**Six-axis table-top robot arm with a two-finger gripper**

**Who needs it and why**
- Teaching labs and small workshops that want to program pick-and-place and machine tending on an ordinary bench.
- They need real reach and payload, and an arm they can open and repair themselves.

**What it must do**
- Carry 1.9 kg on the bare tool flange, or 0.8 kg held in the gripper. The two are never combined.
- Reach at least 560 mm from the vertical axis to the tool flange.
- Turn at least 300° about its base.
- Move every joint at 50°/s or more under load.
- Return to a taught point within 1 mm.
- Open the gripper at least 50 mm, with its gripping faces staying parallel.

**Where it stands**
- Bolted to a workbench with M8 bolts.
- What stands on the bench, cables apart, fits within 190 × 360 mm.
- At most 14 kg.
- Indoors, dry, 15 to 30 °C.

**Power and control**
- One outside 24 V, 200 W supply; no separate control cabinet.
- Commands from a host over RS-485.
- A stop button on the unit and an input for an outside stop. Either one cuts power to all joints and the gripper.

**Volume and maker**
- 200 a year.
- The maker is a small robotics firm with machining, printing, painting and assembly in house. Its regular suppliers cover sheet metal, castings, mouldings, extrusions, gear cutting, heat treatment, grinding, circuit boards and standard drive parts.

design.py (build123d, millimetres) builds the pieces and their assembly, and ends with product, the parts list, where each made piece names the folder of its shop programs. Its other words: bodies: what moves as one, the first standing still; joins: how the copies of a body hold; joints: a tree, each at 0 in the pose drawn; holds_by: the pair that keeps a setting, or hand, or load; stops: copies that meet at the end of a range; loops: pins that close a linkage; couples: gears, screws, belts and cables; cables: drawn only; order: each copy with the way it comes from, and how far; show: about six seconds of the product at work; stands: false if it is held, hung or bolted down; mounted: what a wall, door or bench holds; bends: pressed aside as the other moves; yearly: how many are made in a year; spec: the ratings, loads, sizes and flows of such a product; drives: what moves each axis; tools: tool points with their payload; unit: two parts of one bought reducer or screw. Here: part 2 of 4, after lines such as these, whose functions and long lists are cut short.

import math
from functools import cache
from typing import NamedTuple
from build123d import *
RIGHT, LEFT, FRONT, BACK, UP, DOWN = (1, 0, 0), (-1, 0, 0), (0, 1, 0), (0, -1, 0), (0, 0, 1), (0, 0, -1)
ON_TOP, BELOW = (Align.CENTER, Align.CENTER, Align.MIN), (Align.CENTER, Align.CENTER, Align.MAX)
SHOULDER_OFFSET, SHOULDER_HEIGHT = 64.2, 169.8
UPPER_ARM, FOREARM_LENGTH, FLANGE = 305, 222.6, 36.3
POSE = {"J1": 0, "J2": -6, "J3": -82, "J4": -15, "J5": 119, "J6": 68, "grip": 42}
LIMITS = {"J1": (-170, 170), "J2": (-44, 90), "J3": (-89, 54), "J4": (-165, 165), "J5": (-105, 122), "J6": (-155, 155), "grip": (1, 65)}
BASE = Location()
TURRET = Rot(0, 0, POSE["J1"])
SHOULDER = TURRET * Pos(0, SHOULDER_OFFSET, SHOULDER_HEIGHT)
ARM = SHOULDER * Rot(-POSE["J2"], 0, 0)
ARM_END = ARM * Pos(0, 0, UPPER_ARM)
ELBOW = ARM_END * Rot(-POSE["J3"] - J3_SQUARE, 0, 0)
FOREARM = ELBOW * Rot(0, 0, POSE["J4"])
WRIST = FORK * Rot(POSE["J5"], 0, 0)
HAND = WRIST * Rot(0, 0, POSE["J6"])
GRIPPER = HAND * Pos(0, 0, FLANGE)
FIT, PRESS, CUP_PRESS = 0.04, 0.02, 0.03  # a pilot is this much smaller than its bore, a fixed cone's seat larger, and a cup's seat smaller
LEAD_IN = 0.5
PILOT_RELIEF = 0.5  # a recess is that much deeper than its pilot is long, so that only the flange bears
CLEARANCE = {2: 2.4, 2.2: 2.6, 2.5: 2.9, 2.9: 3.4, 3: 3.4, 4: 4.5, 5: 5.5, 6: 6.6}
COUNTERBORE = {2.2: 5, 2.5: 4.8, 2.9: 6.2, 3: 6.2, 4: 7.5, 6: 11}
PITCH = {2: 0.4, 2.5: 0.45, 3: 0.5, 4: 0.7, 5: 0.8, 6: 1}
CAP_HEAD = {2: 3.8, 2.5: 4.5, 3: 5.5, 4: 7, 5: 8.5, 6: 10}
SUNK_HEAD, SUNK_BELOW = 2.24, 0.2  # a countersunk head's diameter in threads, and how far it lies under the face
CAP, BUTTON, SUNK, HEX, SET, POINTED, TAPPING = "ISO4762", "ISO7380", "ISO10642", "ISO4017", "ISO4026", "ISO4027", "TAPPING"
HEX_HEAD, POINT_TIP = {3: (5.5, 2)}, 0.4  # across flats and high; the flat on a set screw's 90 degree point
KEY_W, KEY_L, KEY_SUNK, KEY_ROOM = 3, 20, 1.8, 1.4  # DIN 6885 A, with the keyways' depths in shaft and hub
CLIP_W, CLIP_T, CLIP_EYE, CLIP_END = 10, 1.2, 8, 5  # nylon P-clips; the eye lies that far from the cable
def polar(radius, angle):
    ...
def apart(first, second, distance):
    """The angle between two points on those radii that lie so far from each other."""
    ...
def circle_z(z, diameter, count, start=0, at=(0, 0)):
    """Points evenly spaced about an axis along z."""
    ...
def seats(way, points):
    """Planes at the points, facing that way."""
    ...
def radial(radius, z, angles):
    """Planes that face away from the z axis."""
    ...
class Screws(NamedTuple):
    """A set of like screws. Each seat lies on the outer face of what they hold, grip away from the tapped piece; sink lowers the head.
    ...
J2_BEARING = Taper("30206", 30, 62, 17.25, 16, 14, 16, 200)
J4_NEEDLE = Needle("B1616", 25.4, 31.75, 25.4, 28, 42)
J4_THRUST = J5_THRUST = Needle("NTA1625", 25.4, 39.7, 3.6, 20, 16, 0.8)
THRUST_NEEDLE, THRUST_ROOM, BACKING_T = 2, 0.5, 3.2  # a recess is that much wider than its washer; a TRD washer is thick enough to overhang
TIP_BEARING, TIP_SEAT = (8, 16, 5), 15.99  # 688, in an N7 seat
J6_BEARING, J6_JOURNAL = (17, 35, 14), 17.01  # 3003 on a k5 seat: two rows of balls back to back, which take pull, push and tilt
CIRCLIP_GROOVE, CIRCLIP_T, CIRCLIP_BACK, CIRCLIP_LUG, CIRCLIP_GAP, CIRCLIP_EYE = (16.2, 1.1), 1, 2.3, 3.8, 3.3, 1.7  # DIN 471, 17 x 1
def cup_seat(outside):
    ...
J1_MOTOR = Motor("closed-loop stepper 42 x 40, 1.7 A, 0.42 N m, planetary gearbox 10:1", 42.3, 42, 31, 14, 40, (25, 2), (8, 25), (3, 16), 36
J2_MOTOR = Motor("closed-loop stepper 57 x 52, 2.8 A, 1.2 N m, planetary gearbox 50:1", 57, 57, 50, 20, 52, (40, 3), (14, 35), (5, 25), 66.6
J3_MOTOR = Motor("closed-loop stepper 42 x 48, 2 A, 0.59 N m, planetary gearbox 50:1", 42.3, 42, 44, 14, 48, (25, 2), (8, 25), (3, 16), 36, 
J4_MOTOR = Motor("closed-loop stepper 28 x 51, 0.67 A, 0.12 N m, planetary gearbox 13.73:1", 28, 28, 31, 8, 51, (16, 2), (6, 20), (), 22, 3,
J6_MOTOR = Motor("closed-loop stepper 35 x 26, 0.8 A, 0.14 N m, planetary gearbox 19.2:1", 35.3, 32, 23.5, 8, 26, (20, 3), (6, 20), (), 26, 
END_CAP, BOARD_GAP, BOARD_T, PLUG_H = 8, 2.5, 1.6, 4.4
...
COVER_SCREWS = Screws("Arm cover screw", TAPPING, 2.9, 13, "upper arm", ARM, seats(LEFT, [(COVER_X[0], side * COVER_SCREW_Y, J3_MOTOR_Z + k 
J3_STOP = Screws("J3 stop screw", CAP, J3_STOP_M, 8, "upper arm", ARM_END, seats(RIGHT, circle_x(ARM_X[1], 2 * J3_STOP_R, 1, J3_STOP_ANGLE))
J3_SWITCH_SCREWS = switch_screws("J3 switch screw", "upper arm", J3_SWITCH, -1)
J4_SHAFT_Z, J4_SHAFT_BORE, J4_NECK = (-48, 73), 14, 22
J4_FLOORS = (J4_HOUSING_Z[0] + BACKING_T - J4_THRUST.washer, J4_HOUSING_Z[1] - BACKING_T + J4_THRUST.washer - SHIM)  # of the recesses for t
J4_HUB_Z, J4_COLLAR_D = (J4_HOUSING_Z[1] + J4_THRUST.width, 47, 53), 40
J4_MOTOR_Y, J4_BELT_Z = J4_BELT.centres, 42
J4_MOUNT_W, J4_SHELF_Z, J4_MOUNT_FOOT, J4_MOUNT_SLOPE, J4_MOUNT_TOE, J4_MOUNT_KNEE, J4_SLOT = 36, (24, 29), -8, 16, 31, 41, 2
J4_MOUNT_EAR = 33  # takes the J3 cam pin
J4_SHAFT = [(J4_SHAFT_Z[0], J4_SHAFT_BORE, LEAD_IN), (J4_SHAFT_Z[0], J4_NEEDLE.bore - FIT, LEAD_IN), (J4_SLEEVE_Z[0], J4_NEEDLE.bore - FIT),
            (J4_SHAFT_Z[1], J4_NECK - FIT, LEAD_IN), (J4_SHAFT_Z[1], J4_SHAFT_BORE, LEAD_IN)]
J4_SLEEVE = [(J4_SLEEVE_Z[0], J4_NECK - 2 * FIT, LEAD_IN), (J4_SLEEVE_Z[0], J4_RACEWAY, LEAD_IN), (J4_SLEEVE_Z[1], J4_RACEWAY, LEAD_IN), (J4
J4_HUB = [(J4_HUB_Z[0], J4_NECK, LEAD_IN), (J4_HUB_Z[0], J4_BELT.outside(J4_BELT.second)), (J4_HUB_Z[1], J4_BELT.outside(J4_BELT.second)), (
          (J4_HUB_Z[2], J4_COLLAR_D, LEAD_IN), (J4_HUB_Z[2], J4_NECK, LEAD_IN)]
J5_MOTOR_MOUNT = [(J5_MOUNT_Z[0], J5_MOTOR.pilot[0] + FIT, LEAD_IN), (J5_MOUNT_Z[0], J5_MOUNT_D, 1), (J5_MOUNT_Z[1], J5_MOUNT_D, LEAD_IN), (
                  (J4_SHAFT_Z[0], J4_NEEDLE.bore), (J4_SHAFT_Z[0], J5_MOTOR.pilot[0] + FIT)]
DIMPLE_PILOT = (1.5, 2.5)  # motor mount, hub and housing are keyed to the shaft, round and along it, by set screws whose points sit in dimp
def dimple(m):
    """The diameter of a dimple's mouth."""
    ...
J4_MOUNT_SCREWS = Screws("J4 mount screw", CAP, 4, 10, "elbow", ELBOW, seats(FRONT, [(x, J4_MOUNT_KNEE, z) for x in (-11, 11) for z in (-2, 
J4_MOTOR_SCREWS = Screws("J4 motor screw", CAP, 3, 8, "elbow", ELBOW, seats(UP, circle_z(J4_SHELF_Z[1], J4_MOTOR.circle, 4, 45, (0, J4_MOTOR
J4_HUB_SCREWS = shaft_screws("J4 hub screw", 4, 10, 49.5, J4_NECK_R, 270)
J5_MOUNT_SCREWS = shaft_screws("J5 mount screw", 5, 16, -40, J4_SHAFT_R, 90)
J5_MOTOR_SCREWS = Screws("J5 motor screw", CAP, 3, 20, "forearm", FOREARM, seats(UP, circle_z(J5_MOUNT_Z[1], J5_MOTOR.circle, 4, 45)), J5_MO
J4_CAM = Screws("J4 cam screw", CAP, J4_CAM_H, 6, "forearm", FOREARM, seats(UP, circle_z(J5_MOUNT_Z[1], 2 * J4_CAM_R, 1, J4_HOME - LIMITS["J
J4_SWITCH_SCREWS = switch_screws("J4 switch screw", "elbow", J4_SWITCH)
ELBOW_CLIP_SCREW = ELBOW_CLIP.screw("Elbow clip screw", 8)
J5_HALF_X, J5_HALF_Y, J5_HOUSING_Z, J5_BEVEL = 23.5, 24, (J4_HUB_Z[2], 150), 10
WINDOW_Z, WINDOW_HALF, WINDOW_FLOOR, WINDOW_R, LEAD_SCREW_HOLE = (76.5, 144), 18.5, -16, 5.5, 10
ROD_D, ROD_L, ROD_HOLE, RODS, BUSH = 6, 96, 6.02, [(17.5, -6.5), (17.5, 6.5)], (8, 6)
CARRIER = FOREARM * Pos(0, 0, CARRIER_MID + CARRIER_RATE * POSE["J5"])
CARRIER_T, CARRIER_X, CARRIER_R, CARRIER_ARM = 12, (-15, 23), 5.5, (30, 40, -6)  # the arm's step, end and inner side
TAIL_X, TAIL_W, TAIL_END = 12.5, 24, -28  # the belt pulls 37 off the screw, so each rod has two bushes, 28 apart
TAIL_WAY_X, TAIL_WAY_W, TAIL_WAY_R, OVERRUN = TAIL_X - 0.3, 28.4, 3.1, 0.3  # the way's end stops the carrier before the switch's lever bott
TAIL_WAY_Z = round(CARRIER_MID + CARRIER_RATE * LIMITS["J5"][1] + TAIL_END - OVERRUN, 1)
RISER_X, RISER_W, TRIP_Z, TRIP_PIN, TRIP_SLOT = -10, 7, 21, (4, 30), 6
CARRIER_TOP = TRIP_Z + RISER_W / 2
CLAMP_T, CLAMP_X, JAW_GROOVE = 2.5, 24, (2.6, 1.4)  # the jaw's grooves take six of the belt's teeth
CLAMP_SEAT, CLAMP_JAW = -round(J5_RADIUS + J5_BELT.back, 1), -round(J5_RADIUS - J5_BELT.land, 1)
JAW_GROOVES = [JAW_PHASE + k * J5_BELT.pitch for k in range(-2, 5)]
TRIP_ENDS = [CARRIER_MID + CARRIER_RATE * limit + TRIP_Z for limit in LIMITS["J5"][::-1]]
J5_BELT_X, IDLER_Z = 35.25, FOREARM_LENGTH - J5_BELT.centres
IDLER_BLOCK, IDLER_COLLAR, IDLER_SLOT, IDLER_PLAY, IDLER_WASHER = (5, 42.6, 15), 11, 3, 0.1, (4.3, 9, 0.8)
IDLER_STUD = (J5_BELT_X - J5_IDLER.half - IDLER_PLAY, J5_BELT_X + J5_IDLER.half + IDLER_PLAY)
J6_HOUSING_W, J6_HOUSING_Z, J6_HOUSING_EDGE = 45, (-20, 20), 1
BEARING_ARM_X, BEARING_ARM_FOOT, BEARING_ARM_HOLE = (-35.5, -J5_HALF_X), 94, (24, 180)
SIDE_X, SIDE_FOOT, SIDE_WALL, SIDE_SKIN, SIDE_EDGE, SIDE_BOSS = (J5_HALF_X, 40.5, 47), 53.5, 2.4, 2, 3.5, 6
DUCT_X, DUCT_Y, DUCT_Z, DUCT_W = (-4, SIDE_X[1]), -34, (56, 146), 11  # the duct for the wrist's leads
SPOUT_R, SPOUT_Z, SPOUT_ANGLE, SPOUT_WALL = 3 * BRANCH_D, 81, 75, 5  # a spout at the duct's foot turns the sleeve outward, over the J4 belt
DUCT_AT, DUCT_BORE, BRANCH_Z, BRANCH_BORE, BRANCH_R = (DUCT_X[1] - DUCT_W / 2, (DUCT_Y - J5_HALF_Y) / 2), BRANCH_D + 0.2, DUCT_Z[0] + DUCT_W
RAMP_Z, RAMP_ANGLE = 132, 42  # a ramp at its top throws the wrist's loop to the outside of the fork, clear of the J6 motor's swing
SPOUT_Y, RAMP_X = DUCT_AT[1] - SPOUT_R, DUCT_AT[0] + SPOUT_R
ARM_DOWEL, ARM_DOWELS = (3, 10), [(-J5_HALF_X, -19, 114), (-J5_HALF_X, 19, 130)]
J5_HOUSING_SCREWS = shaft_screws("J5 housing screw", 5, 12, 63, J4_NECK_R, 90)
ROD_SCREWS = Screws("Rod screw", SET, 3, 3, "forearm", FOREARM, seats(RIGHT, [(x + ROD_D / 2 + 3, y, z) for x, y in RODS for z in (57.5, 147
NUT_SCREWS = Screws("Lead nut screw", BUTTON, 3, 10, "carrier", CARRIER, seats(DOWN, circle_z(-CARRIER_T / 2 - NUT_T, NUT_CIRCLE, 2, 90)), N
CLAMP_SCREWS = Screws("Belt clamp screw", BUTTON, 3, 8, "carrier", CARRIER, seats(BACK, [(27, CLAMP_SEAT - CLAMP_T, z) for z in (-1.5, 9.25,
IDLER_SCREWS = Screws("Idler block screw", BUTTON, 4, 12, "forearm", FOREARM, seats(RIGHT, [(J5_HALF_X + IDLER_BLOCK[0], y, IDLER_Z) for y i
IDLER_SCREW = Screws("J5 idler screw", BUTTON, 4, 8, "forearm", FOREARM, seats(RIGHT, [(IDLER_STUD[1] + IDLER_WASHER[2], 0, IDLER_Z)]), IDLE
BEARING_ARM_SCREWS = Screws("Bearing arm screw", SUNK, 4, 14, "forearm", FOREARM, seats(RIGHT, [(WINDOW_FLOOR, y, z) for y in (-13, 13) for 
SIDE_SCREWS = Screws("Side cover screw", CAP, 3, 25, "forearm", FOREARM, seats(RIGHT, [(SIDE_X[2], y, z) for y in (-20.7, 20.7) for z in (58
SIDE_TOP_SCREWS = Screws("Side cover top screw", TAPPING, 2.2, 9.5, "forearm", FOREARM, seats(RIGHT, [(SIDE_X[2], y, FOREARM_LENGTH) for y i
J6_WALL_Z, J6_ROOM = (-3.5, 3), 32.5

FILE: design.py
J6_BEARING_Z = (9, 9 + J6_BEARING[2])  # the cap clamps the outer ring; the inner one is pressed on between the mount's neck and a circlip
J6_CAP_TOP, J6_CAP_BORE, J6_EAR = 25, 31, (19, 32, 3.5)  # the switch's ear: width, reach, corner
MOUNT_D, MOUNT_NECK, MOUNT_SPIGOT, MOUNT_END, MOUNT_CIRCLE = 30, 22, (12, 2), 0.5, 22
TOOL_DOWEL, TOOL_DOWEL_AT, TOOL_DOWEL_SUNK = (4, 8), (0, -MOUNT_CIRCLE / 2), 5  # clocks the tool
DOWEL_SLOT = (TOOL_DOWEL[0] + 1, TOOL_DOWEL[0] + FIT)  # in the gripper's foot, pointing at the spigot, which alone centres it
J6_SET_ANGLE, J6_HOME = 90 - POSE["J6"], -90
J6_MOTOR_AT = WRIST * Pos(0, 0, J6_WALL_Z[0]) * Rot(0, 0, 90)
J6_CAM_M, J6_CAM_Z = 4, 29.4  # the leading edge of a screw's head presses the lever
J6_CAM_EDGE = Vector(MOUNT_D / 2 + J6_CAM_M, CAP_HEAD[J6_CAM_M] / 2)
J6_CAM_ANGLE = J6_HOME - LIMITS["J6"][1] - J6_CAM_EDGE.get_angle(Vector(RIGHT))
J6_SWITCH = WRIST * switch_at(Pos(0, 0, J6_CAP_TOP), J6_CAM_EDGE.length, J6_HOME, 1)

GRIPPER_MOUNT = [(MOUNT_END, J6_MOTOR.shaft[0], LEAD_IN), (MOUNT_END, J6_JOURNAL, LEAD_IN), (J6_BEARING_Z[1], J6_JOURNAL), (J6_BEARING_Z[1], MOUNT_NECK), (J6_CAP_TOP + 0.5, MOUNT_NECK),
                 (J6_CAP_TOP + 0.5, MOUNT_D, LEAD_IN), (FLANGE, MOUNT_D, LEAD_IN), (FLANGE, MOUNT_SPIGOT[0] - FIT), (FLANGE + MOUNT_SPIGOT[1], MOUNT_SPIGOT[0] - FIT, LEAD_IN), (FLANGE + MOUNT_SPIGOT[1], J6_MOTOR.shaft[0], LEAD_IN)]
MOUNT_GROOVE = (J6_BEARING_Z[0] - CIRCLIP_GROOVE[1], J6_BEARING_Z[0])

J6_MOTOR_SCREWS = Screws("J6 motor screw", BUTTON, 3, 10, "wrist", WRIST, seats(UP, circle_z(J6_WALL_Z[1], J6_MOTOR.circle, 4, 45)), J6_WALL_Z[1] - J6_WALL_Z[0])
J6_CAP_SCREWS = Screws("J6 cap screw", SUNK, 3, 12, "wrist", WRIST, seats(UP, circle_z(J6_CAP_TOP, 49, 4, 45)), J6_CAP_TOP - J6_HOUSING_Z[1])
J6_SET_SCREW = Screws("J6 set screw", SET, 4, 5, "hand", HAND, radial(SHAFT_FLAT + 5, 5, [J6_SET_ANGLE]))
J6_CAM = Screws("J6 cam screw", CAP, J6_CAM_M, 6, "hand", HAND, radial(MOUNT_D / 2, J6_CAM_Z, [J6_CAM_ANGLE]))
J6_SWITCH_SCREWS = switch_screws("J6 switch screw", "wrist", J6_SWITCH)
WRIST_CLIP = Clip(BRANCH_D, "wrist", WRIST * Location(Plane((-6, -J6_HOUSING_W / 2, sum(J6_WALL_Z) / 2 - BRANCH_D / 2 - CLIP_EYE), x_dir=UP, z_dir=BACK)))
WRIST_CLIP_SCREW = WRIST_CLIP.screw("Wrist clip screw", 8)

# ---------------------------------------------------------------- gripper: x the way it opens, y across its plates, z from the flange
SHEET, SHEET_BEND, PLATE_Y, FOOT_END, FOOT_W = 3, 3, 19, -16, 34
GRIPPER_OUTLINE, GRIPPER_CORNER = [(FOOT_W / 2, 12), (33, 19), (33, 39), (9, 56)], 3
GEAR_MODULE, GEAR_TEETH, GEAR_PLAY, GEAR_TIP = 2, 14, 0.25, 15.8
GEAR_PIVOT, LINK_PIVOT, LINK_L, LINK_W = (GEAR_MODULE * GEAR_TEETH / 2, 30), (5, 50), 32, 8
LINK_T, PIVOT_HOLE, WASHER_T = 5, 5, 0.5  # the links are reamed
LINK_END_PLAY = 0.6  # takes up the sheet's thickness tolerance and the paint
PIVOT_BUSH = (PIVOT_HOLE - 0.03, LINK_T + LINK_END_PLAY)
PIVOT_BUSH_PROFILE = [(0, 3.1), (0, PIVOT_BUSH[0], 0.2), (PIVOT_BUSH[1], PIVOT_BUSH[0], 0.2), (PIVOT_BUSH[1], 3.1)]
LINK_Y = PLATE_Y + SHEET + PIVOT_BUSH[1] / 2
TOP_PLATE_Y = PLATE_Y + SHEET + PIVOT_BUSH[1]
LINK_STEP = (LINK_PIVOT[0] - GEAR_PIVOT[0], LINK_PIVOT[1] - GEAR_PIVOT[1])
LINK_REACH = polar(LINK_L, 90 - POSE["grip"])
KNUCKLE = (GEAR_PIVOT[0] + LINK_REACH[0], GEAR_PIVOT[1] + LINK_REACH[1])
FINGER_W, FINGER_FACE, FINGER_BACK, FINGER_ROOT, FINGER_TIP, FINGER_END = 16, -12, 7, (26, 35), 86, 3.6
FINGER_SKIN, FINGER_RIB, FINGER_CELLS, FINGER_SOLID, FINGER_DRAFT = 2.4, 2.2, 6, 79, 0.6
FINGER_HOLES, CARRIER_END, PAD_T, PAD_TIP, PAD_CAP = [(-7, 30.5), (2, 30.5)], 4.5, 2.5, 95, 78
SERVO_L, SERVO_W, SERVO_AXIS, SERVO_UP, SERVO_DOWN, SERVO_EAR, SERVO_SPACER = 40.4, 20, 10.1, 10, 26.7, 2.5, 10  # standard servo
SERVO_HOLES, HORN_D, HORN_CIRCLE = [(x, y) for x in (-34.85, 14.65) for y in (-5, 5)], 20, 14
SERVO_Y = PLATE_Y - SERVO_SPACER - SERVO_EAR
SERVO_AT = GRIPPER * Location(Plane((-GEAR_PIVOT[0], SERVO_Y, GEAR_PIVOT[1]), x_dir=LEFT, z_dir=FRONT))
HORN_TOP = LINK_Y - LINK_T / 2 - SERVO_Y
FIXED_PIVOTS = [GEAR_PIVOT, LINK_PIVOT, (-LINK_PIVOT[0], LINK_PIVOT[1])]
SIDES = {"left": -1, "right": 1}


def flat(side, at, y, turn=0):
    """The place of a flat gripper piece, with its middle at y; on the left it lies turned over."""
    return GRIPPER * Pos(side * at[0], y, at[1]) * Rot(0, 0, 90 - 90 * side) * Rot(90, 0, 0) * Rot(0, 0, -turn)


DRIVE_LINK = flat(-1, GEAR_PIVOT, LINK_Y, POSE["grip"])
GRIPPER_SCREWS = Screws("Gripper screw", HEX, 3, 8, "hand", GRIPPER, seats(UP, circle_z(SHEET, MOUNT_CIRCLE, 4, 45)), SHEET)  # a spanner reaches them under the servo, so the gripper comes off whole
SERVO_SCREWS = Screws("Servo screw", CAP, 3, 16, "hand", SERVO_AT, seats(DOWN, [(x, y, -WASHER_T) for x, y in SERVO_HOLES]), WASHER_T + SERVO_EAR + SERVO_SPACER)
HORN_SCREWS = Screws("Horn screw", SUNK, 3, 8, "drive link", DRIVE_LINK, seats(UP, circle_z(LINK_T / 2, HORN_CIRCLE, 4, 45)), LINK_T)
PIVOT_SCREWS = Screws("Pivot screw", BUTTON, 3, 12, "hand", GRIPPER, seats(FRONT, [(x, TOP_PLATE_Y + SHEET, z) for x, z in FIXED_PIVOTS]), SHEET + PIVOT_BUSH[1])
KNUCKLE_SCREWS = {name: Screws(f"{name.title()} knuckle screw", BUTTON, 3, 10, f"{name} finger", GRIPPER, seats(FRONT, [(side * (KNUCKLE[0] + x), TOP_PLATE_Y + WASHER_T, KNUCKLE[1] + z) for x, z in ((0, 0), LINK_STEP)]),
                               WASHER_T + PIVOT_BUSH[1]) for name, side in SIDES.items()}
FINGER_SCREWS = {name: Screws(f"{name.title()} finger screw", BUTTON, 3, 25, f"{name} finger", GRIPPER, seats(FRONT, [(side * (KNUCKLE[0] + x), PLATE_Y + SHEET, KNUCKLE[1] + z) for x, z in FINGER_HOLES]),
                              SHEET + FINGER_W) for name, side in SIDES.items()}

ALL_SCREWS = [value for value in list(globals().values()) if isinstance(value, Screws)] + [*KNUCKLE_SCREWS.values(), *FINGER_SCREWS.values()]


# ================================================================ features
def block(xs, ys, zs, mode=Mode.ADD):
    with Locations((sum(xs) / 2, sum(ys) / 2, sum(zs) / 2)):
        Box(abs(xs[1] - xs[0]), abs(ys[1] - ys[0]), abs(zs[1] - zs[0]), mode=mode)


def holes(places, diameter, depth, lead_in=0):
    """Flat-bottomed holes, down from each place."""
    with Locations(*places):
        Cylinder(diameter / 2, depth, align=BELOW, mode=Mode.SUBTRACT)
        if lead_in:
            Cone(diameter / 2, diameter / 2 + lead_in, lead_in, align=BELOW, mode=Mode.SUBTRACT)


def bore(at, way, diameter, depth, lead_in=LEAD_IN):
    holes(seats(way, [at]), diameter, depth, lead_in)


def clearance_holes(screws, frame, depth=None):
    """Holes for the shanks, with countersinks or counterbores for the heads."""
    hole = CLEARANCE[screws.m]
    holes(screws.places(0, frame), hole, depth or screws.grip, (SUNK_HEAD * screws.m - hole) / 2 + SUNK_BELOW if screws.standard == SUNK else 0)
    if screws.sink:
        holes(screws.places(0, frame), COUNTERBORE[screws.m], screws.sink)


def tapped_holes(screws, frame, depth=None):
    """Threads for the screws, three pitches deeper than they reach; pilot holes for tapping screws."""
    reach = screws.length + screws.drop - screws.grip
    if screws.standard == TAPPING:
        holes(screws.places(screws.grip, frame), round(0.8 * screws.m, 1), depth or reach + 1.5)
    else:
        holes(screws.places(screws.grip, frame), screws.m, depth or round(reach + 3 * PITCH[screws.m], 1))


def set_screw_holes(screws, frame, outward, inward=1.5):
    """Radial threads, from outside the piece to past the screws' tips."""
    holes(screws.places(-outward, frame), screws.m, outward + screws.length + inward)


def slots(screws, frame, way, travel):
    """Slotted holes, by which a belt is tightened."""
    for place in screws.places(0, frame):
        with BuildSketch(Plane(place.position, x_dir=way, z_dir=Plane(place).z_dir)) as slot:
            SlotCenterToCenter(travel, CLEARANCE[screws.m])
        extrude(slot.sketch, amount=-screws.grip, mode=Mode.SUBTRACT)


def corners(profile):
    """A turned profile of (position, diameter, chamfer) as points (position, radius)."""
    points = [Vector(step[0], step[1] / 2) for step in profile]
    result = []
    for k, (step, point) in enumerate(zip(profile, points)):
        neighbours = (points[k - 1], points[(k + 1) % len(points)])
        result += [point + (other - point).normalized() * step[2] for other in neighbours] if len(step) > 2 else [point]
    return [(round(point.X, 4), round(point.Y, 4)) for point in result]


def turned(profile, axis=Axis.Z, mode=Mode.ADD):
    with BuildSketch(Plane.XY if axis == Axis.X else Plane.ZX) as section:
        with BuildLine():
            Polyline(*corners(profile), close=True)
        make_face()
    revolve(section.sketch, axis=axis, mode=mode)


def outline(points, mode=Mode.ADD):
    """A polygon of the sketch, whichever way round its points are listed."""
    area = sum(a[0] * b[1] - b[0] * a[1] for a, b in zip(points, points[1:] + points[:1]))
    Polygon(*(points if area > 0 else points[::-1]), align=None, mode=mode)


def tangent(point, radius, side):
    """Where a line from the point touches a circle about the origin."""
    return polar(radius, math.degrees(math.atan2(point[1], point[0]) + side * math.acos(radius / math.hypot(*point))))


def tooth_gap(module, teeth, angle, play, shift=0):
    """The outline of one gap between involute teeth, about the x axis."""
    pitch = module * teeth / 2
    base, root, tip = pitch * math.cos(math.radians(angle)), pitch + (shift - 1.25) * module, pitch + (shift + 1.1) * module
    involute = lambda r: math.tan(math.acos(min(base / r, 1))) - math.acos(min(base / r, 1))
    half = lambda r: math.degrees((math.pi * module / 2 + play - 2 * shift * module * math.tan(math.radians(angle))) / (2 * pitch) + involute(r) - involute(pitch))
    start = max(base, root)
    radii = [root] * (base > root) + [start + (tip - start) * k / 5 for k in range(6)]
    return [polar(r, -half(r)) for r in radii] + [polar(r, half(r)) for r in reversed(radii)]


def belt_grooves(plane, teeth, width):
    with BuildSketch(plane) as grooves:
        with PolarLocations(0, teeth):
            outline(tooth_gap(XL_MODULE, teeth, XL_ANGLE, XL_PLAY[teeth], groove_shift(teeth)))
    extrude(grooves.sketch, amount=width, mode=Mode.SUBTRACT)


def lying_section(at, z, diameter):
    """A cable way's section, with a 45 degree roof toward -x, which prints without support."""
    radius, half = diameter / 2, diameter / 2 * math.tan(math.pi / 8)
    with BuildSketch(Plane.XY.offset(z)) as section:
        with Locations(at):
            Circle(radius)
            outline([(0, 0), polar(radius, 135), (-radius, half), (-radius, -half), polar(radius, 225)])
    return section.sketch


def lying_bore(at, ends, diameter):
    extrude(lying_section(at, ends[0], diameter), amount=ends[1] - ends[0], dir=UP, mode=Mode.SUBTRACT)


def racetrack(plane, ends, width, inset=0):
    """A strip along z with round ends, on a plane square to x."""
    with BuildSketch(plane) as strip:
        with Locations((0, sum(ends) / 2)):
            SlotCenterToCenter(ends[1] - ends[0], width - 2 * inset, rotation=90)
    return strip.sketch


def tombstone(plane, foot, half, inset=0, corner=0):
    """A strip along the forearm from foot, which ends round the wrist's axis."""
    with BuildSketch(plane) as strip:
        with BuildLine():
            Polyline((inset - half, FOREARM_LENGTH), (inset - half, foot + inset), (half - inset, foot + inset), (half - inset, FOREARM_LENGTH))
            CenterArc((0, FOREARM_LENGTH), half - inset, 0, 180)
        make_face()
        if corner:
            fillet(strip.vertices().group_by(Axis.Y)[0], corner)
    return strip.sketch


def base_outline(z, inset=0):
    """The round nose and tapered tail that base plate and surround share."""
    radius, half = NOSE_R - inset, TAIL_HALF - inset
    touch = tangent((half, TAPER_END), radius, 1)
    with BuildSketch(Plane.XY.offset(z)) as shape:
        with BuildLine():
            Polyline((-touch[0], touch[1]), (-half, TAPER_END), (-half, BOX_FRONT), (half, BOX_FRONT), (half, TAPER_END), touch)
            ThreePointArc(touch, (0, radius), (-touch[0], touch[1]))
        make_face()
        fillet([v for v in shape.vertices() if abs(v.Y - TAPER_END) < 0.01], 60)
    return shape.sketch


def box_outline(z, inset=0):
    with BuildSketch(Plane.XY.offset(z)) as shape:
        with Locations((0, BOX_MID)):
            RectangleRounded(BOX_W - 2 * inset, BOX_FRONT - BOX_BACK - 2 * inset, BOX_R - inset)
    return shape.sketch


def bosses(screws, frame, diameter, start, height):
    """Round bosses along the screws, from start under their seats."""
    with Locations(*screws.places(start, frame)):
        Cylinder(diameter / 2, height, align=BELOW)


# ================================================================ base
def make_base_plate():
    thick = PLATE_TOP - PLATE_BOTTOM
    with BuildPart() as plate:
        extrude(base_outline(PLATE_BOTTOM), amount=thick)
        chamfer(plate.edges().group_by(Axis.Z)[-1], PLATE_EDGE)
        bore((0, 0, PLATE_TOP), UP, J1_HOUSING_D, PLATE_TOP - J1_HOUSING_Z[0])
        bore((0, 0, PLATE_TOP), UP, SPINDLE_HOLE, thick, 0)
        bore((0, J1_MOTOR_Y, PLATE_TOP), UP, PINION_HOLE, thick, 0)
        holes(seats(UP, [(x, y, PLATE_TOP) for x, y in TABLE_BOLTS]), TABLE_BOLT, thick)  # M8 bolts into the bench
        clearance_holes(J1_HOUSING_SCREWS, BASE)
        for screws in (SURROUND_SCREWS, TRAY_SCREWS, J1_MOUNT_SCREWS, BLOCK_SCREWS):
            tapped_holes(screws, BASE, thick)
    return plate.part


def make_base_surround():
    with BuildPart() as surround:
        extrude(base_outline(0), amount=PLATE_BOTTOM)
        extrude(base_outline(0, SURROUND_WALL), amount=PLATE_BOTTOM, mode=Mode.SUBTRACT)
        with Locations(*TABLE_BOLTS):
            Cylinder(TABLE_BOSS / 2, PLATE_BOTTOM, align=ON_TOP)
        bosses(SURROUND_SCREWS, BASE, SURROUND_BOSS, 0, PLATE_BOTTOM)
        extrude(base_outline(0), amount=PLATE_BOTTOM, mode=Mode.INTERSECT)
        holes(seats(DOWN, TABLE_BOLTS), TABLE_SLEEVE[1] + 0.2, PLATE_BOTTOM)
        clearance_holes(SURROUND_SCREWS, BASE)
    return surround.part


def make_box_tray():
    with BuildPart() as tray:
        extrude(box_outline(0), amount=PANEL_TOP)
        extrude(box_outline(BOX_WALL, BOX_WALL), amount=PANEL_TOP, mode=Mode.SUBTRACT)
        block((-BOX_W / 2, PANEL_X), (BOX_BACK, BOX_FRONT), (TRAY_TOP, PANEL_TOP), Mode.SUBTRACT)
        block((PANEL_X, BOX_W / 2), (BOX_BACK, PANEL_Y), (TRAY_TOP, PANEL_TOP), Mode.SUBTRACT)
        for x, y, _ in [seat.origin for seat in TRAY_SCREWS.seats]:  # lugs that reach under the base plate
            block((x - SURROUND_BOSS / 2, x + SURROUND_BOSS / 2), (BOX_FRONT, y), (0, PLATE_BOTTOM))
        bosses(TRAY_SCREWS, BASE, SURROUND_BOSS, 0, PLATE_BOTTOM)
        for x, y, _ in [seat.origin for seat in BOX_SCREWS.seats]:
            face, back = (x - math.copysign(BOX_SCREWS.grip + depth, x) for depth in (0, BOX_POST))
            block((back, x), (y - BOX_POST / 2, y + BOX_POST / 2), (0, TRAY_TOP))
            block((back, face), (y - BOX_POST / 2, y + BOX_POST / 2), (0, BOX_POST_TOP))
        bosses(BOARD_SCREWS, BASE, BOARD_POST, BOARD_T, BOARD_Z - 1)
        clearance_holes(TRAY_SCREWS, BASE)
        holes(BOX_SCREWS.places(BOX_SCREWS.grip), BOX_INSERT[1], BOX_INSERT[2] + 1.5)
        tapped_holes(BOARD_SCREWS, BASE)
        holes([place * Pos(0, 0, BOX_WALL) for place in SOCKETS.values()], SOCKET_D + PANEL_PLAY, BOX_WALL)
        holes(GLANDS, GLAND_D + PANEL_PLAY, BOX_WALL)
    return tray.part


def make_box_cover():
    def bevel(inset, mode):
        drop = BOX_BEVEL + inset * math.sqrt(2)
        with BuildSketch(Plane.YZ) as wedge:
            outline([(BOX_FRONT - drop, BOX_TOP), (BOX_FRONT, BOX_TOP - drop), (BOX_FRONT, BOX_TOP)])
        extrude(wedge.sketch, amount=BOX_W / 2 - inset, both=True, mode=mode)

    with BuildPart() as cover:
        extrude(box_outline(TRAY_TOP), amount=BOX_TOP - TRAY_TOP)
        fillet(cover.edges().group_by(Axis.Z)[-1], BOX_EDGE)
        with BuildPart(mode=Mode.SUBTRACT) as room:
            extrude(box_outline(TRAY_TOP, BOX_WALL), amount=BOX_TOP - TRAY_TOP - BOX_WALL)
            fillet(room.edges().group_by(Axis.Z)[-1], BOX_EDGE - BOX_WALL)
            bevel(BOX_WALL, Mode.SUBTRACT)
        bevel(0, Mode.SUBTRACT)
        clearance_holes(BOX_SCREWS, BASE)
        holes([BUTTON_AT], BUTTON_D + PANEL_PLAY, BOX_WALL)
        block((PANEL_X - 2 * BOX_PLAY, BOX_W / 2), (PANEL_Y - 2 * BOX_PLAY, BOX_FRONT), (TRAY_TOP, PANEL_TOP + 3 * BOX_PLAY), Mode.SUBTRACT)  # the tray's panel stands here
    return cover.part


def make_label():
    centre = (BOX_BACK + BOX_EDGE, BOX_TOP - BOX_EDGE)
    with BuildPart() as label:
        with BuildSketch(Plane.YZ):
            with BuildLine():
                for lift in (0, LABEL_T):
                    Line((LABEL_END, BOX_TOP + lift), (centre[0], BOX_TOP + lift))
                    CenterArc(centre, BOX_EDGE + lift, 90, 90)
                    Line((BOX_BACK - lift, centre[1]), (BOX_BACK - lift, LABEL_FOOT))
                Line((LABEL_END, BOX_TOP), (LABEL_END, BOX_TOP + LABEL_T))
                Line((BOX_BACK, LABEL_FOOT), (BOX_BACK - LABEL_T, LABEL_FOOT))
            make_face()
        extrude(amount=LABEL_W / 2, both=True)
    return label.part


def make_controller_board():
    with BuildPart() as board:
        with BuildSketch():
            Rectangle(BOARD_L, BOARD_W)
            with Locations(*BOARD_HOLES):
                Circle(1.6, mode=Mode.SUBTRACT)
        extrude(amount=BOARD_T)
    return board.part


# ================================================================ J1
def make_j1_housing():
    with BuildPart() as housing:
        turned(J1_HOUSING)
        block((-J1_FLAT, J1_FLAT), (-J1_HOUSING_D, -J1_FLAT), (J1_FLAT_FOOT, J1_HOUSING_Z[1]), Mode.SUBTRACT)  # the switch's flat
        tapped_holes(J1_HOUSING_SCREWS, BASE)
        tapped_holes(J1_SWITCH_SCREWS, BASE)
    return housing.part


def make_j1_spindle():
    with BuildPart() as spindle:
        turned(J1_SPINDLE)
        tapped_holes(J1_PULLEY_SCREWS, TURRET, 11.5)
        tapped_holes(PLATFORM_SCREWS, TURRET)
    return spindle.part


def make_j1_pulley():
    with BuildPart() as pulley:
        turned(J1_PULLEY)
        belt_grooves(Plane.XY.offset(J1_PULLEY_Z[0]), J1_BELT.second, J1_PULLEY_Z[1] - J1_PULLEY_Z[0])
        clearance_holes(J1_PULLEY_SCREWS, TURRET)
    return pulley.part


def make_j1_motor_mount():
    with BuildPart() as mount:
        with BuildSketch(Plane.XY.offset(PLATE_TOP)):
            with Locations((0, J1_MOTOR_Y)):
                RectangleRounded(J1_MOUNT_W, J1_MOUNT_L, 5)
        extrude(amount=J1_MOUNT_TOP - PLATE_TOP)
        bore((0, J1_MOTOR_Y, J1_MOUNT_TOP), UP, J1_MOTOR.pilot[0] + 0.1, J1_MOUNT_TOP - PLATE_TOP)
        clearance_holes(J1_MOTOR_SCREWS, BASE)
        slots(J1_MOUNT_SCREWS, BASE, FRONT, TENSION_TRAVEL)
    return mount.part


def make_j1_tension_block():
    with BuildPart() as bar:
        with Locations((0, BLOCK_Y, PLATE_TOP)):
            Box(BLOCK_W, BLOCK_SIDE, BLOCK_SIDE, align=ON_TOP)
        chamfer(bar.edges().filter_by(Axis.Z), 1)
        clearance_holes(BLOCK_SCREWS, BASE)
        tapped_holes(J1_TENSION_SCREWS, BASE, BLOCK_SIDE)
    return bar.part

def make_platform():
    with BuildPart() as platform:
        with BuildSketch(Plane.XY.offset(PLATFORM_BOTTOM)) as shape:
            outline(PLATFORM_OUTLINE)
            Circle(PLATFORM_R)
            fillet([v for v in shape.vertices() if v.Y > 1], PLATFORM_CORNER)
        extrude(amount=PLATFORM_TOP - PLATFORM_BOTTOM)
        bore((0, 0, PLATFORM_BOTTOM), DOWN, J1_JOURNAL + FIT, J1_SPINDLE_TOP - PLATFORM_BOTTOM)
        for screws in (PLATFORM_SCREWS, J2_HOUSING_SCREWS, SUPPORT_SCREWS):
            clearance_holes(screws, TURRET)
        for screws in (J1_CAM, SADDLE_CLIP_SCREW, DECK_CLIP_SCREW):
            tapped_holes(screws, TURRET, PLATFORM_TOP - PLATFORM_BOTTOM)
        tapped_holes(SADDLE_SCREWS, TURRET)
        holes(seats(UP, [(x, y + SHOULDER_OFFSET, PLATFORM_TOP) for x, y, _ in J2_DOWELS]), J2_DOWEL[0], J2_DOWEL[1] / 2 + 1.5)
    return platform.part


def make_cable_saddle():
    with BuildPart() as saddle:
        with BuildSketch(Plane.XY.offset(PLATFORM_TOP)):
            with BuildLine(mode=Mode.PRIVATE) as middle:
                CenterArc((0, 0), SADDLE_R, SADDLE_ANGLES[0], SADDLE_ANGLES[1] - SADDLE_ANGLES[0])
            SlotArc(middle.edges()[0], SADDLE_W)
        extrude(amount=SADDLE_H)
        fillet(saddle.edges().group_by(Axis.Z)[-1], 2)
        clearance_holes(SADDLE_SCREWS, TURRET)
        clearance_holes(SADDLE_CLIP_SCREW, TURRET)
    return saddle.part


# ================================================================ J2
def make_j2_housing():
    rear, front = J2_FOOT
    with BuildPart() as housing:
        with BuildSketch(Plane.YZ.offset(J2_HOUSING_X[0])) as shape:
            touch, waist = tangent((rear, DECK), J2_HOUSING_R, -1), (front, -math.sqrt(J2_HOUSING_R**2 - front**2))
            with BuildLine():
                Polyline(touch, (rear, DECK), (front, DECK), waist)
                ThreePointArc(waist, (0, J2_HOUSING_R), touch)
            make_face()
            fillet(shape.vertices().sort_by_distance(waist)[0], J2_WAIST)
        extrude(amount=J2_HOUSING_X[1] - J2_HOUSING_X[0], dir=RIGHT)
        bore((J2_HOUSING_X[0], 0, 0), LEFT, cup_seat(J2_BEARING.outside), J2_BEARING.cup)
        bore((J2_HOUSING_X[1], 0, 0), RIGHT, cup_seat(J2_BEARING.outside), J2_HOUSING_X[1] - J2_CUPS[1])
        bore((J2_CUPS[1], 0, 0), RIGHT, J2_SHOULDER_BORE, J2_CUPS[1] - J2_CUPS[0], 0)
        holes(J2_KEY_SCREW.places(-J2_HOUSING_R, SHOULDER), KEY_ACCESS, J2_HOUSING_R)  # the key's way to the set screw
        for screws in (J2_HOUSING_SCREWS, TIE_SCREWS, J2_STOP, J2_SWITCH_SCREWS):
            tapped_holes(screws, SHOULDER)
        holes(seats(DOWN, J2_DOWELS), J2_DOWEL[0] + 0.02, J2_DOWEL[1] / 2 + 1.5)
    return housing.part


def make_j2_motor_support():
    thick = SUPPORT_X[1] - SUPPORT_X[0]
    with BuildPart() as support:
        with BuildSketch(Plane.YZ.offset(SUPPORT_X[0])) as shape:
            outline(SUPPORT_OUTLINE)
            fillet([v for v in shape.vertices() if v.Y > DECK + 1], SUPPORT_R)
            with Locations((0, J2_MOTOR.gear_d / 2)):
                Rectangle(SUPPORT_GAP, J2_MOTOR.gear_d, mode=Mode.SUBTRACT)
            Circle(CRADLE_D / 2, mode=Mode.SUBTRACT)
        extrude(amount=thick, dir=RIGHT)
        clearance_holes(J2_MOTOR_SCREWS, SHOULDER)
        clearance_holes(TIE_SCREWS, SHOULDER, thick)
        tapped_holes(SUPPORT_SCREWS, SHOULDER)
    return support.part


def make_j2_motor_spacer():
    rear, deck = SPACER_OUTLINE[-1]
    thick, length, top = SPACER_FIN
    with BuildPart() as spacer:
        with BuildSketch(Plane.YZ.offset(J2_HOUSING_X[1])):
            outline(SPACER_OUTLINE)
        extrude(amount=SUPPORT_X[0] - J2_HOUSING_X[1], dir=RIGHT)
        with BuildSketch(Plane.XZ.offset(-rear)):  # the fin keeps the harness off the cam
            outline([(J2_HOUSING_X[1], deck), (J2_HOUSING_X[1] + length, deck), (J2_HOUSING_X[1] + 2, top), (J2_HOUSING_X[1], top)])
        extrude(amount=thick, dir=FRONT)
        clearance_holes(TIE_SCREWS, SHOULDER)
    return spacer.part


def make_j2_spindle():
    with BuildPart() as spindle:
        turned(J2_SPINDLE, Axis.X)
        block((J2_FLANGE_X, J2_SPINDLE_END), (0, J2_KEY_TOP), (-J2_MOTOR.key[0] / 2, J2_MOTOR.key[0] / 2), Mode.SUBTRACT)  # DIN 6885 keyway
        clearance_holes(J2_FLANGE_SCREWS, ARM)
        tapped_holes(RING_SCREWS, ARM)
        set_screw_holes(J2_KEY_SCREW, ARM, 2)
    return spindle.part


def make_j2_tension_ring():
    heel, stop, nose = (angle + LIMITS["J2"][0] for angle in (RING_HEEL, J2_STOP_ANGLE, J2_HOME))
    corner = stop - apart(J2_STOP_R, RING_LUG, CAP_HEAD[J2_STOP.m] / 2)
    seat = corner + apart(J2_STOP_R, RING_LUG, J2_STOP_R - RING_CAM)
    root = Vector(polar(RING_NOSE, nose + 90))
    flank = root + polar(RING_CAM - RING_NOSE, nose)
    with BuildPart() as ring:
        with BuildSketch(Plane.YZ.offset(J2_SPINDLE_END)) as shape:
            with BuildLine():  # the stop lug, and ahead of it the homing cam
                Polyline(flank, root, polar(RING_NOSE, heel), polar(RING_LUG, heel))
                RadiusArc(polar(RING_LUG, heel), polar(RING_LUG, corner), -RING_LUG)
                RadiusArc(polar(RING_LUG, corner), polar(RING_CAM, seat), J2_STOP_R - RING_CAM)
                RadiusArc(polar(RING_CAM, seat), polar(RING_CAM, nose), -RING_CAM)
                RadiusArc(polar(RING_CAM, nose), flank, -RING_NOSE)
            make_face()
            Circle(RING_D / 2)
            fillet([v for v in shape.vertices() if abs(math.hypot(v.X, v.Y) - RING_D / 2) < 0.01 and v.X < 0], RING_FILLET)
            Circle(J2_MOTOR.shaft[0] / 2 + 0.25, mode=Mode.SUBTRACT)
            with Locations((J2_KEY_TOP - 2, 0)):  # lets the key pass
                RectangleRounded(5, J2_MOTOR.key[0] + 1.5, 1.6, mode=Mode.SUBTRACT)
        extrude(amount=RING_T, dir=RIGHT)
        clearance_holes(RING_SCREWS, ARM)
    return ring.part


def make_upper_arm():
    thick = ARM_X[1] - ARM_X[0]
    with BuildPart() as arm:
        with BuildSketch(Plane.YZ.offset(ARM_X[0])) as shape:
            with Locations((0, UPPER_ARM / 2)):
                SlotCenterToCenter(UPPER_ARM, ARM_W, rotation=90)
            for side in (-1, 1):
                outline([(side * width / 2, z) for width, z in zip((ARM_W, ARM_WAIST, ARM_WAIST, ARM_W), WAIST_Z)], Mode.SUBTRACT)
            fillet([v for v in shape.vertices() if 1 < v.Y < UPPER_ARM - 1], WAIST_R)
        extrude(amount=thick, dir=RIGHT)
        bore((ARM_X[0], 0, 0), LEFT, ARM_BORE, thick)
        bore((ARM_X[1], 0, UPPER_ARM), RIGHT, J3_CUP_D, thick)
        extrude(racetrack(Plane.YZ.offset(ARM_X[0]), (J3_MOTOR_Z - TENSION_TRAVEL / 2, J3_MOTOR_Z + TENSION_TRAVEL / 2), J3_MOUNT_BOSS + 0.4), amount=thick, mode=Mode.SUBTRACT)
        for screws in (J2_FLANGE_SCREWS, J3_MOUNT_SCREWS, J3_CUP_SCREWS, SPACER_SCREWS, J3_STOP, J3_SWITCH_SCREWS):
            tapped_holes(screws, ARM, thick if screws is J2_FLANGE_SCREWS else None)
    return arm.part


# ================================================================ J3
def make_j3_motor_mount():
    with BuildPart() as mount:
        with BuildSketch(Plane.YZ.offset(ARM_X[1])):
            RectangleRounded(J3_MOUNT_W, J3_MOUNT_W, 6)
        extrude(amount=J3_MOUNT_X[1] - ARM_X[1])
        with BuildSketch(Plane.YZ.offset(J3_MOUNT_X[0])):
            Circle(J3_MOUNT_BOSS / 2)
        extrude(amount=ARM_X[1] - J3_MOUNT_X[0])
        bore((J3_MOUNT_X[1], 0, 0), RIGHT, J3_MOTOR.gear_d + 0.5, J3_MOUNT_X[1] - J3_MOTOR_X)
        bore((J3_MOTOR_X, 0, 0), RIGHT, J3_MOTOR.pilot[0] + 0.1, J3_MOTOR_X - J3_MOUNT_X[0])
        clearance_holes(J3_MOTOR_SCREWS, J3_MOUNT)
        slots(J3_MOUNT_SCREWS, J3_MOUNT, UP, TENSION_TRAVEL)
    return mount.part


def make_j3_bearing_housing():
    with BuildPart() as cup:
        turned(J3_CUP, Axis.X)
        clearance_holes(J3_CUP_SCREWS, ARM_END)
    return cup.part


def make_j3_spindle():
    with BuildPart() as spindle:
        turned(J3_SPINDLE, Axis.X)
        block((J3_SPINDLE_END, J3_SHAFT_X[1]), (-KEY_W / 2, KEY_W / 2), (0, KEY_TOP), Mode.SUBTRACT)
        clearance_holes(J3_FLANGE_SCREWS, ELBOW)
        tapped_holes(RETAINER_SCREWS, ELBOW)
        set_screw_holes(J3_SHAFT_SCREW, ELBOW, 2)
        holes(J3_SHAFT_SCREW.places(-2 - J3_FLANGE_D / 2, ELBOW), KEY_ACCESS, J3_FLANGE_D / 2)
    return spindle.part


def make_j3_retainer():
    with BuildPart() as retainer:
        turned(J3_RETAINER, Axis.X)
        clearance_holes(RETAINER_SCREWS, ELBOW)
    return retainer.part


def make_j3_drive_shaft():
    with BuildPart() as shaft:
        turned(J3_SHAFT, Axis.X)
        with BuildSketch(Plane.XY.offset(KEY_SEAT)):
            for x, length in J3_KEYS.values():
                with Locations((x, 0)):
                    SlotOverall(length, KEY_W)
        extrude(amount=KEY_W, mode=Mode.SUBTRACT)
    return shaft.part


def make_arm_cover_spacer():
    face, depth, ends = Plane.YZ.offset(COVER_X[1]), ARM_X[0] - COVER_X[1], (J3_MOTOR_Z, UPPER_ARM)
    with BuildPart() as spacer:
        extrude(racetrack(face, ends, ARM_W), amount=depth)
        with BuildSketch(Plane.XY.offset(HARNESS_Z[0])) as duct:  # the harness runs up the back
            outline(HARNESS_DUCT)
            fillet(duct.vertices().group_by(Axis.Y)[0], 5)
        extrude(amount=HARNESS_Z[1] - HARNESS_Z[0])
        extrude(racetrack(face, ends, ARM_W, COVER_WALL), amount=depth - SPACER_FLOOR, mode=Mode.SUBTRACT)
        bosses(COVER_SCREWS, ARM, COVER_BOSS, COVER_X[1] - COVER_X[0], depth)
        extrude(racetrack(face, ends, BELT_WAY), amount=depth - SPACER_FLOOR, mode=Mode.SUBTRACT)  # the bosses give way to belt and pinion
        for z in ends:  # the pulleys pass through the floor, and the motor's mount slides in it
            extrude(racetrack(Plane.YZ.offset(ARM_X[0]), (z - TENSION_TRAVEL / 2, z + TENSION_TRAVEL / 2), BELT_WAY), amount=-SPACER_FLOOR, mode=Mode.SUBTRACT)
        lying_bore(HARNESS_AT, HARNESS_Z, HARNESS_BORE)
        clearance_holes(SPACER_SCREWS, ARM)
        tapped_holes(COVER_SCREWS, ARM)
    return spacer.part


def make_arm_cover():
    depth, ends = COVER_X[1] - COVER_X[0], (J3_MOTOR_Z, UPPER_ARM)
    with BuildPart() as cover:
        extrude(racetrack(Plane.YZ.offset(COVER_X[0]), ends, ARM_W), amount=depth)
        fillet(cover.edges().group_by(Axis.X)[0], COVER_EDGE)
        chamfer(cover.edges().group_by(Axis.X)[-1], 0.6)  # shadow line against the spacer
        extrude(racetrack(Plane.YZ.offset(COVER_X[0] + COVER_SKIN), ends, ARM_W, 10), amount=depth, mode=Mode.SUBTRACT)
        clearance_holes(COVER_SCREWS, ARM)
    return cover.part


# ================================================================ J4
def make_j4_housing():
    with BuildPart() as housing:
        block((-J4_HOUSING_W / 2, J4_HOUSING_W / 2), (-J4_HOUSING_W / 2, J4_HOUSING_W / 2), J4_HOUSING_Z)
        chamfer(housing.edges().filter_by(Axis.Z), J4_HOUSING_EDGE)
        for face, floor, way in zip(J4_HOUSING_Z, J4_FLOORS, (DOWN, UP)):
            bore((0, 0, face), way, J4_THRUST.outside + THRUST_ROOM, abs(face - floor), 0.3)
            bore((0, 0, floor), way, cup_seat(J4_NEEDLE.outside), J4_FLOORS[1] - J4_FLOORS[0])
        bore((-J4_HOUSING_W / 2, 0, 0), LEFT, J3_PILOT[0], J3_PILOT[1] + PILOT_RELIEF)
        for screws in (J3_FLANGE_SCREWS, J4_MOUNT_SCREWS, J4_SWITCH_SCREWS, ELBOW_CLIP_SCREW):
            tapped_holes(screws, ELBOW)
    return housing.part


def make_j4_motor_mount():
    with BuildPart() as mount:
        with BuildSketch(Plane.XY.offset(J4_SHELF_Z[0])):
            with Locations((0, (J4_HOUSING_W / 2 + J4_MOTOR_Y) / 2)):
                Rectangle(J4_MOUNT_W, J4_MOTOR_Y - J4_HOUSING_W / 2)
            with Locations((0, J4_MOTOR_Y)):
                Circle(J4_MOUNT_W / 2)
                SlotCenterToCenter(J4_SLOT / 2, J4_MOTOR.pilot[0] + 0.2, rotation=90, mode=Mode.SUBTRACT)
        extrude(amount=J4_SHELF_Z[1] - J4_SHELF_Z[0])
        with BuildSketch(Plane.YZ):
            outline([(J4_HOUSING_W / 2, J4_MOUNT_FOOT), (J4_MOUNT_TOE, J4_MOUNT_FOOT), (J4_MOUNT_KNEE, J4_MOUNT_SLOPE), (J4_MOUNT_KNEE, J4_MOUNT_EAR), (J4_HOUSING_W / 2, J4_MOUNT_EAR)])
        extrude(amount=J4_MOUNT_W / 2, both=True)
        clearance_holes(J4_MOUNT_SCREWS, ELBOW)
        slots(J4_MOTOR_SCREWS, ELBOW, FRONT, J4_SLOT / 2)
        bore((-J4_MOUNT_W / 2, *J3_CAM_AT), LEFT, J3_CAM_PIN[0], J3_CAM_END + J3_CAM_PIN[1] + J4_MOUNT_W / 2 + 1, 0.3)
    return mount.part


def make_j4_shaft():
    with BuildPart() as shaft:
        turned(J4_SHAFT)
        for screws in (J5_MOUNT_SCREWS, J4_HUB_SCREWS, J5_HOUSING_SCREWS):
            mouth = dimple(screws.m)
            holes(screws.places(screws.length - (mouth - POINT_TIP) / 2, FOREARM), *DIMPLE_PILOT, (mouth - DIMPLE_PILOT[0]) / 2)
    return shaft.part


def make_j4_sleeve():
    with BuildPart() as sleeve:
        turned(J4_SLEEVE)
    return sleeve.part


def make_j4_hub():
    with BuildPart() as hub:
        turned(J4_HUB)
        belt_grooves(Plane.XY.offset(J4_HUB_Z[0]), J4_BELT.second, J4_HUB_Z[1] - J4_HUB_Z[0])
        set_screw_holes(J4_HUB_SCREWS, FOREARM, 1, 0)
    return hub.part


def make_j5_motor_mount():
    with BuildPart() as mount:
        turned(J5_MOTOR_MOUNT)
        clearance_holes(J5_MOTOR_SCREWS, FOREARM)
        tapped_holes(J4_CAM, FOREARM)
        set_screw_holes(J5_MOUNT_SCREWS, FOREARM, 3, 0)
    return mount.part


# ================================================================ J5
def riser_way():
    """The slot in which the carrier's riser and trip pin run."""
    return racetrack(Plane.YZ.offset(-J5_HALF_X), (TRIP_ENDS[0], J5_HOUSING_Z[1]), RISER_W + 1)


def tail_way():
    """The pocket in which the carrier's tail runs; it opens into the window."""
    with BuildSketch(Plane.YZ.offset(TAIL_WAY_X)) as way:
        with Locations((0, TAIL_WAY_Z)):
            RectangleRounded(TAIL_WAY_W, WINDOW_Z[0] + WINDOW_R - TAIL_WAY_Z, TAIL_WAY_R, align=(Align.CENTER, Align.MIN))
    return way.sketch


def make_j5_housing():
    foot, top = J5_HOUSING_Z
    with BuildPart() as housing:
        block((-J5_HALF_X, J5_HALF_X), (-J5_HALF_Y, J5_HALF_Y), J5_HOUSING_Z)
        with BuildSketch(Plane.XY.offset(foot)):  # bevels below the bearing arm
            for side in (-1, 1):
                outline([(-J5_HALF_X, side * (J5_HALF_Y - J5_BEVEL)), (J5_BEVEL - J5_HALF_X, side * J5_HALF_Y), (-J5_HALF_X, side * J5_HALF_Y)])
        extrude(amount=BEARING_ARM_FOOT - foot, mode=Mode.SUBTRACT)
        with BuildSketch(Plane.YZ.offset(WINDOW_FLOOR)):
            with Locations((0, sum(WINDOW_Z) / 2)):
                RectangleRounded(2 * WINDOW_HALF, WINDOW_Z[1] - WINDOW_Z[0], WINDOW_R)
        extrude(amount=J5_HALF_X - WINDOW_FLOOR, mode=Mode.SUBTRACT)
        extrude(tail_way(), amount=J5_HALF_X - TAIL_WAY_X, mode=Mode.SUBTRACT)
        extrude(riser_way(), amount=RISER_X + 0.5 + J5_HALF_X, mode=Mode.SUBTRACT)
        bore((0, 0, foot), DOWN, J4_NECK, J4_SHAFT_Z[1] - foot)
        bore((0, 0, foot), DOWN, LEAD_SCREW_HOLE, WINDOW_Z[0] - foot, 0)
        bore((0, 0, top), UP, TIP_SEAT, top - WINDOW_Z[1], 0.3)
        holes(seats(UP, [(x, y, top) for x, y in RODS]), ROD_HOLE, top - foot)
        set_screw_holes(J5_HOUSING_SCREWS, FOREARM, 3, 0)
        set_screw_holes(ROD_SCREWS, FOREARM, 1)
        clearance_holes(BEARING_ARM_SCREWS, FOREARM)
        tapped_holes(IDLER_SCREWS, FOREARM)
        tapped_holes(SIDE_SCREWS, FOREARM)
        holes(seats(LEFT, ARM_DOWELS), ARM_DOWEL[0], ARM_DOWEL[1] / 2 + 1)
    return housing.part


def carrier_outline():
    (rear, front), (_, end, inner) = CARRIER_X, CARRIER_ARM
    with BuildSketch() as shape:
        outline([(rear, CLAMP_SEAT), (end, CLAMP_SEAT), (end, inner), (front, inner), (front, -CLAMP_SEAT), (rear, -CLAMP_SEAT)])
        fillet([v for v in shape.vertices() if v.X < 0 or math.dist((v.X, v.Y), (front, inner)) < 0.01], CARRIER_R)
    return shape.sketch


def jaw_grooves():
    """The grooves across the jaw, on their floor; they run out at the arm's end."""
    width, deep = JAW_GROOVE
    start, end = J5_BELT_X - J5_BELT.width / 2, CARRIER_ARM[1] + 1
    with BuildSketch(Plane.XZ.offset(-CLAMP_JAW - deep)) as grooves:
        with Locations(*[((start + end) / 2, z) for z in JAW_GROOVES]):
            SlotCenterToCenter(end - start, width)
    return grooves.sketch


def make_j5_carrier():
    step, end, inner = CARRIER_ARM
    low, high = -CARRIER_T / 2, CARRIER_T / 2
    with BuildPart() as carrier:
        extrude(carrier_outline(), amount=CARRIER_T / 2, both=True)
        block((TAIL_X, CARRIER_X[1]), (-TAIL_W / 2, TAIL_W / 2), (TAIL_END, low))
        block((CARRIER_X[0], RISER_X), (-RISER_W / 2, RISER_W / 2), (high, CARRIER_TOP))
        block((CLAMP_X, end), (CLAMP_SEAT, inner), (high, CARRIER_TOP))
        block((step, end), (CLAMP_SEAT, CLAMP_JAW), (low, CARRIER_TOP), Mode.SUBTRACT)  # the belt lies in this step
        extrude(jaw_grooves(), amount=CLAMP_JAW + JAW_GROOVE[1] - CLAMP_SEAT, dir=BACK, mode=Mode.SUBTRACT)
        bore((0, 0, low), DOWN, NUT_BARREL + 0.1, CARRIER_T, 0)
        holes(seats(UP, [(x, y, high) for x, y in RODS]), BUSH[0], high - TAIL_END)
        holes(seats(DOWN, [(x, y, TAIL_END) for x, y in RODS]), BUSH[0], 1, 0.3)
        tapped_holes(NUT_SCREWS, CARRIER, CARRIER_T)
        tapped_holes(CLAMP_SCREWS, CARRIER, 2 * (inner - CLAMP_SEAT))
        bore((CARRIER_X[0], 0, TRIP_Z), LEFT, TRIP_PIN[0], RISER_X - CARRIER_X[0], 0.3)
    return carrier.part


def make_j5_belt_clamp():
    with BuildPart() as clamp:
        block((CLAMP_X, CARRIER_ARM[1]), (CLAMP_SEAT - CLAMP_T, CLAMP_SEAT), (-CARRIER_T / 2, CARRIER_TOP))
        fillet(clamp.edges().filter_by(Axis.Y), 1)
        clearance_holes(CLAMP_SCREWS, CARRIER)
    return clamp.part

def make_j5_idler_block():
    thick, width, length = IDLER_BLOCK
    with BuildPart() as slide:
        with BuildSketch(Plane.YZ.offset(J5_HALF_X)):
            with Locations((0, IDLER_Z)):
                RectangleRounded(width, length, 3)
        extrude(amount=thick)
        for diameter, end in zip((IDLER_COLLAR, J5_IDLER.bore - FIT), IDLER_STUD):
            with Locations(Plane((J5_HALF_X, 0, IDLER_Z), z_dir=RIGHT)):
                Cylinder(diameter / 2, end - J5_HALF_X, align=ON_TOP)
        tapped_holes(IDLER_SCREW, FOREARM)
        slots(IDLER_SCREWS, FOREARM, UP, IDLER_SLOT)
    return slide.part


def make_side_spacer():
    face, depth = Plane.YZ.offset(SIDE_X[0]), SIDE_X[1] - SIDE_X[0]
    with BuildPart() as spacer:
        extrude(tombstone(face, SIDE_FOOT, J5_HALF_Y, 0, 4), amount=depth, dir=RIGHT)
        with BuildPart() as duct:
            with BuildSketch(Plane.XZ.offset(J5_HALF_Y)) as elbow:
                (start, side), (foot, top) = DUCT_X, DUCT_Z
                outline([(start, foot), (side, foot), (side, top), (side - DUCT_W, top), (side - DUCT_W, foot + DUCT_W), (start, foot + DUCT_W)])
                fillet(elbow.vertices().sort_by_distance((side, foot))[0], 4.5)
                fillet(elbow.vertices().sort_by_distance((side - DUCT_W, foot + DUCT_W))[0], 5)
            extrude(amount=-DUCT_Y - J5_HALF_Y, dir=BACK)
            fillet([edge for edge in duct.edges().group_by(Axis.Y)[0] if abs(edge.length - DUCT_W) > 0.01], 3)
        with BuildPart() as spout:
            (low, _), (high, brow) = (polar(SPOUT_R + side * SPOUT_WALL, -SPOUT_ANGLE) for side in (1, -1))
            with BuildSketch(Plane.YZ.offset(DUCT_X[1])):
                outline([(DUCT_AT[1], DUCT_Z[0]), (SPOUT_Y + low, DUCT_Z[0]), (SPOUT_Y + high, SPOUT_Z + brow), (DUCT_AT[1], SPOUT_Z)])
            extrude(amount=-DUCT_W)
            chamfer(spout.edges().filter_by(Plane.YZ).filter_by(lambda edge: edge.length > DUCT_W and edge.center().Y < DUCT_Y), 1.5)
        extrude(tombstone(face, SIDE_FOOT, J5_HALF_Y, SIDE_WALL, 1.6), amount=depth, dir=RIGHT, mode=Mode.SUBTRACT)
        for screws in (SIDE_SCREWS, SIDE_TOP_SCREWS):
            bosses(screws, FOREARM, SIDE_BOSS, SIDE_X[2] - SIDE_X[1], depth)
            for _, y, z in [seat.origin for seat in screws.seats]:  # they run square into the wall
                block(SIDE_X[:2], (y, math.copysign(J5_HALF_Y - SIDE_WALL / 2, y)), (z - SIDE_BOSS / 2, z + SIDE_BOSS / 2))
        lying_bore(DUCT_AT, (SPOUT_Z, RAMP_Z), DUCT_BORE)
        for z, bend in ((SPOUT_Z, Axis((0, SPOUT_Y, SPOUT_Z), LEFT)), (RAMP_Z, Axis((RAMP_X, 0, RAMP_Z), FRONT))):
            revolve(lying_section(DUCT_AT, z, DUCT_BORE), bend, 90, mode=Mode.SUBTRACT)
        with BuildLine() as branch:  # the switch's lead parts from the sleeve in the spout
            FilletPolyline((DUCT_X[0], DUCT_AT[1], BRANCH_Z), (*DUCT_AT, BRANCH_Z), (DUCT_AT[0], SPOUT_Y, BRANCH_Z), radius=BRANCH_R)
        with BuildSketch(Plane((DUCT_X[0], DUCT_AT[1], BRANCH_Z), z_dir=RIGHT)) as way:
            Circle(BRANCH_BORE / 2)
        sweep(way.sketch, branch.line, mode=Mode.SUBTRACT)
        clearance_holes(SIDE_SCREWS, FOREARM)
        tapped_holes(SIDE_TOP_SCREWS, FOREARM)
    return spacer.part


def make_side_cover():
    depth = SIDE_X[2] - SIDE_X[1]
    with BuildPart() as cover:
        extrude(tombstone(Plane.YZ.offset(SIDE_X[1]), SIDE_FOOT, J5_HALF_Y, 0, 4), amount=depth, dir=RIGHT)
        fillet(cover.edges().group_by(Axis.X)[-1], SIDE_EDGE)
        extrude(tombstone(Plane.YZ.offset(SIDE_X[1]), SIDE_FOOT - 5, J5_HALF_Y, 7.6, 4), amount=depth - SIDE_SKIN, dir=RIGHT, mode=Mode.SUBTRACT)
        for screws in (SIDE_SCREWS, SIDE_TOP_SCREWS):
            clearance_holes(screws, FOREARM)
            radius = COUNTERBORE[screws.m] / 2
            for x, y, z in [seat.origin for seat in screws.seats]:  # the heads' pockets open to the edge, and at the corners to the foot
                block((x - screws.sink, x), (y, 2 * y), (z - radius, z + radius), Mode.SUBTRACT)
                if z - SIDE_FOOT < 2 * radius:
                    block((x - screws.sink, x), (y - math.copysign(radius, y), 2 * y), (SIDE_FOOT, z), Mode.SUBTRACT)
    return cover.part
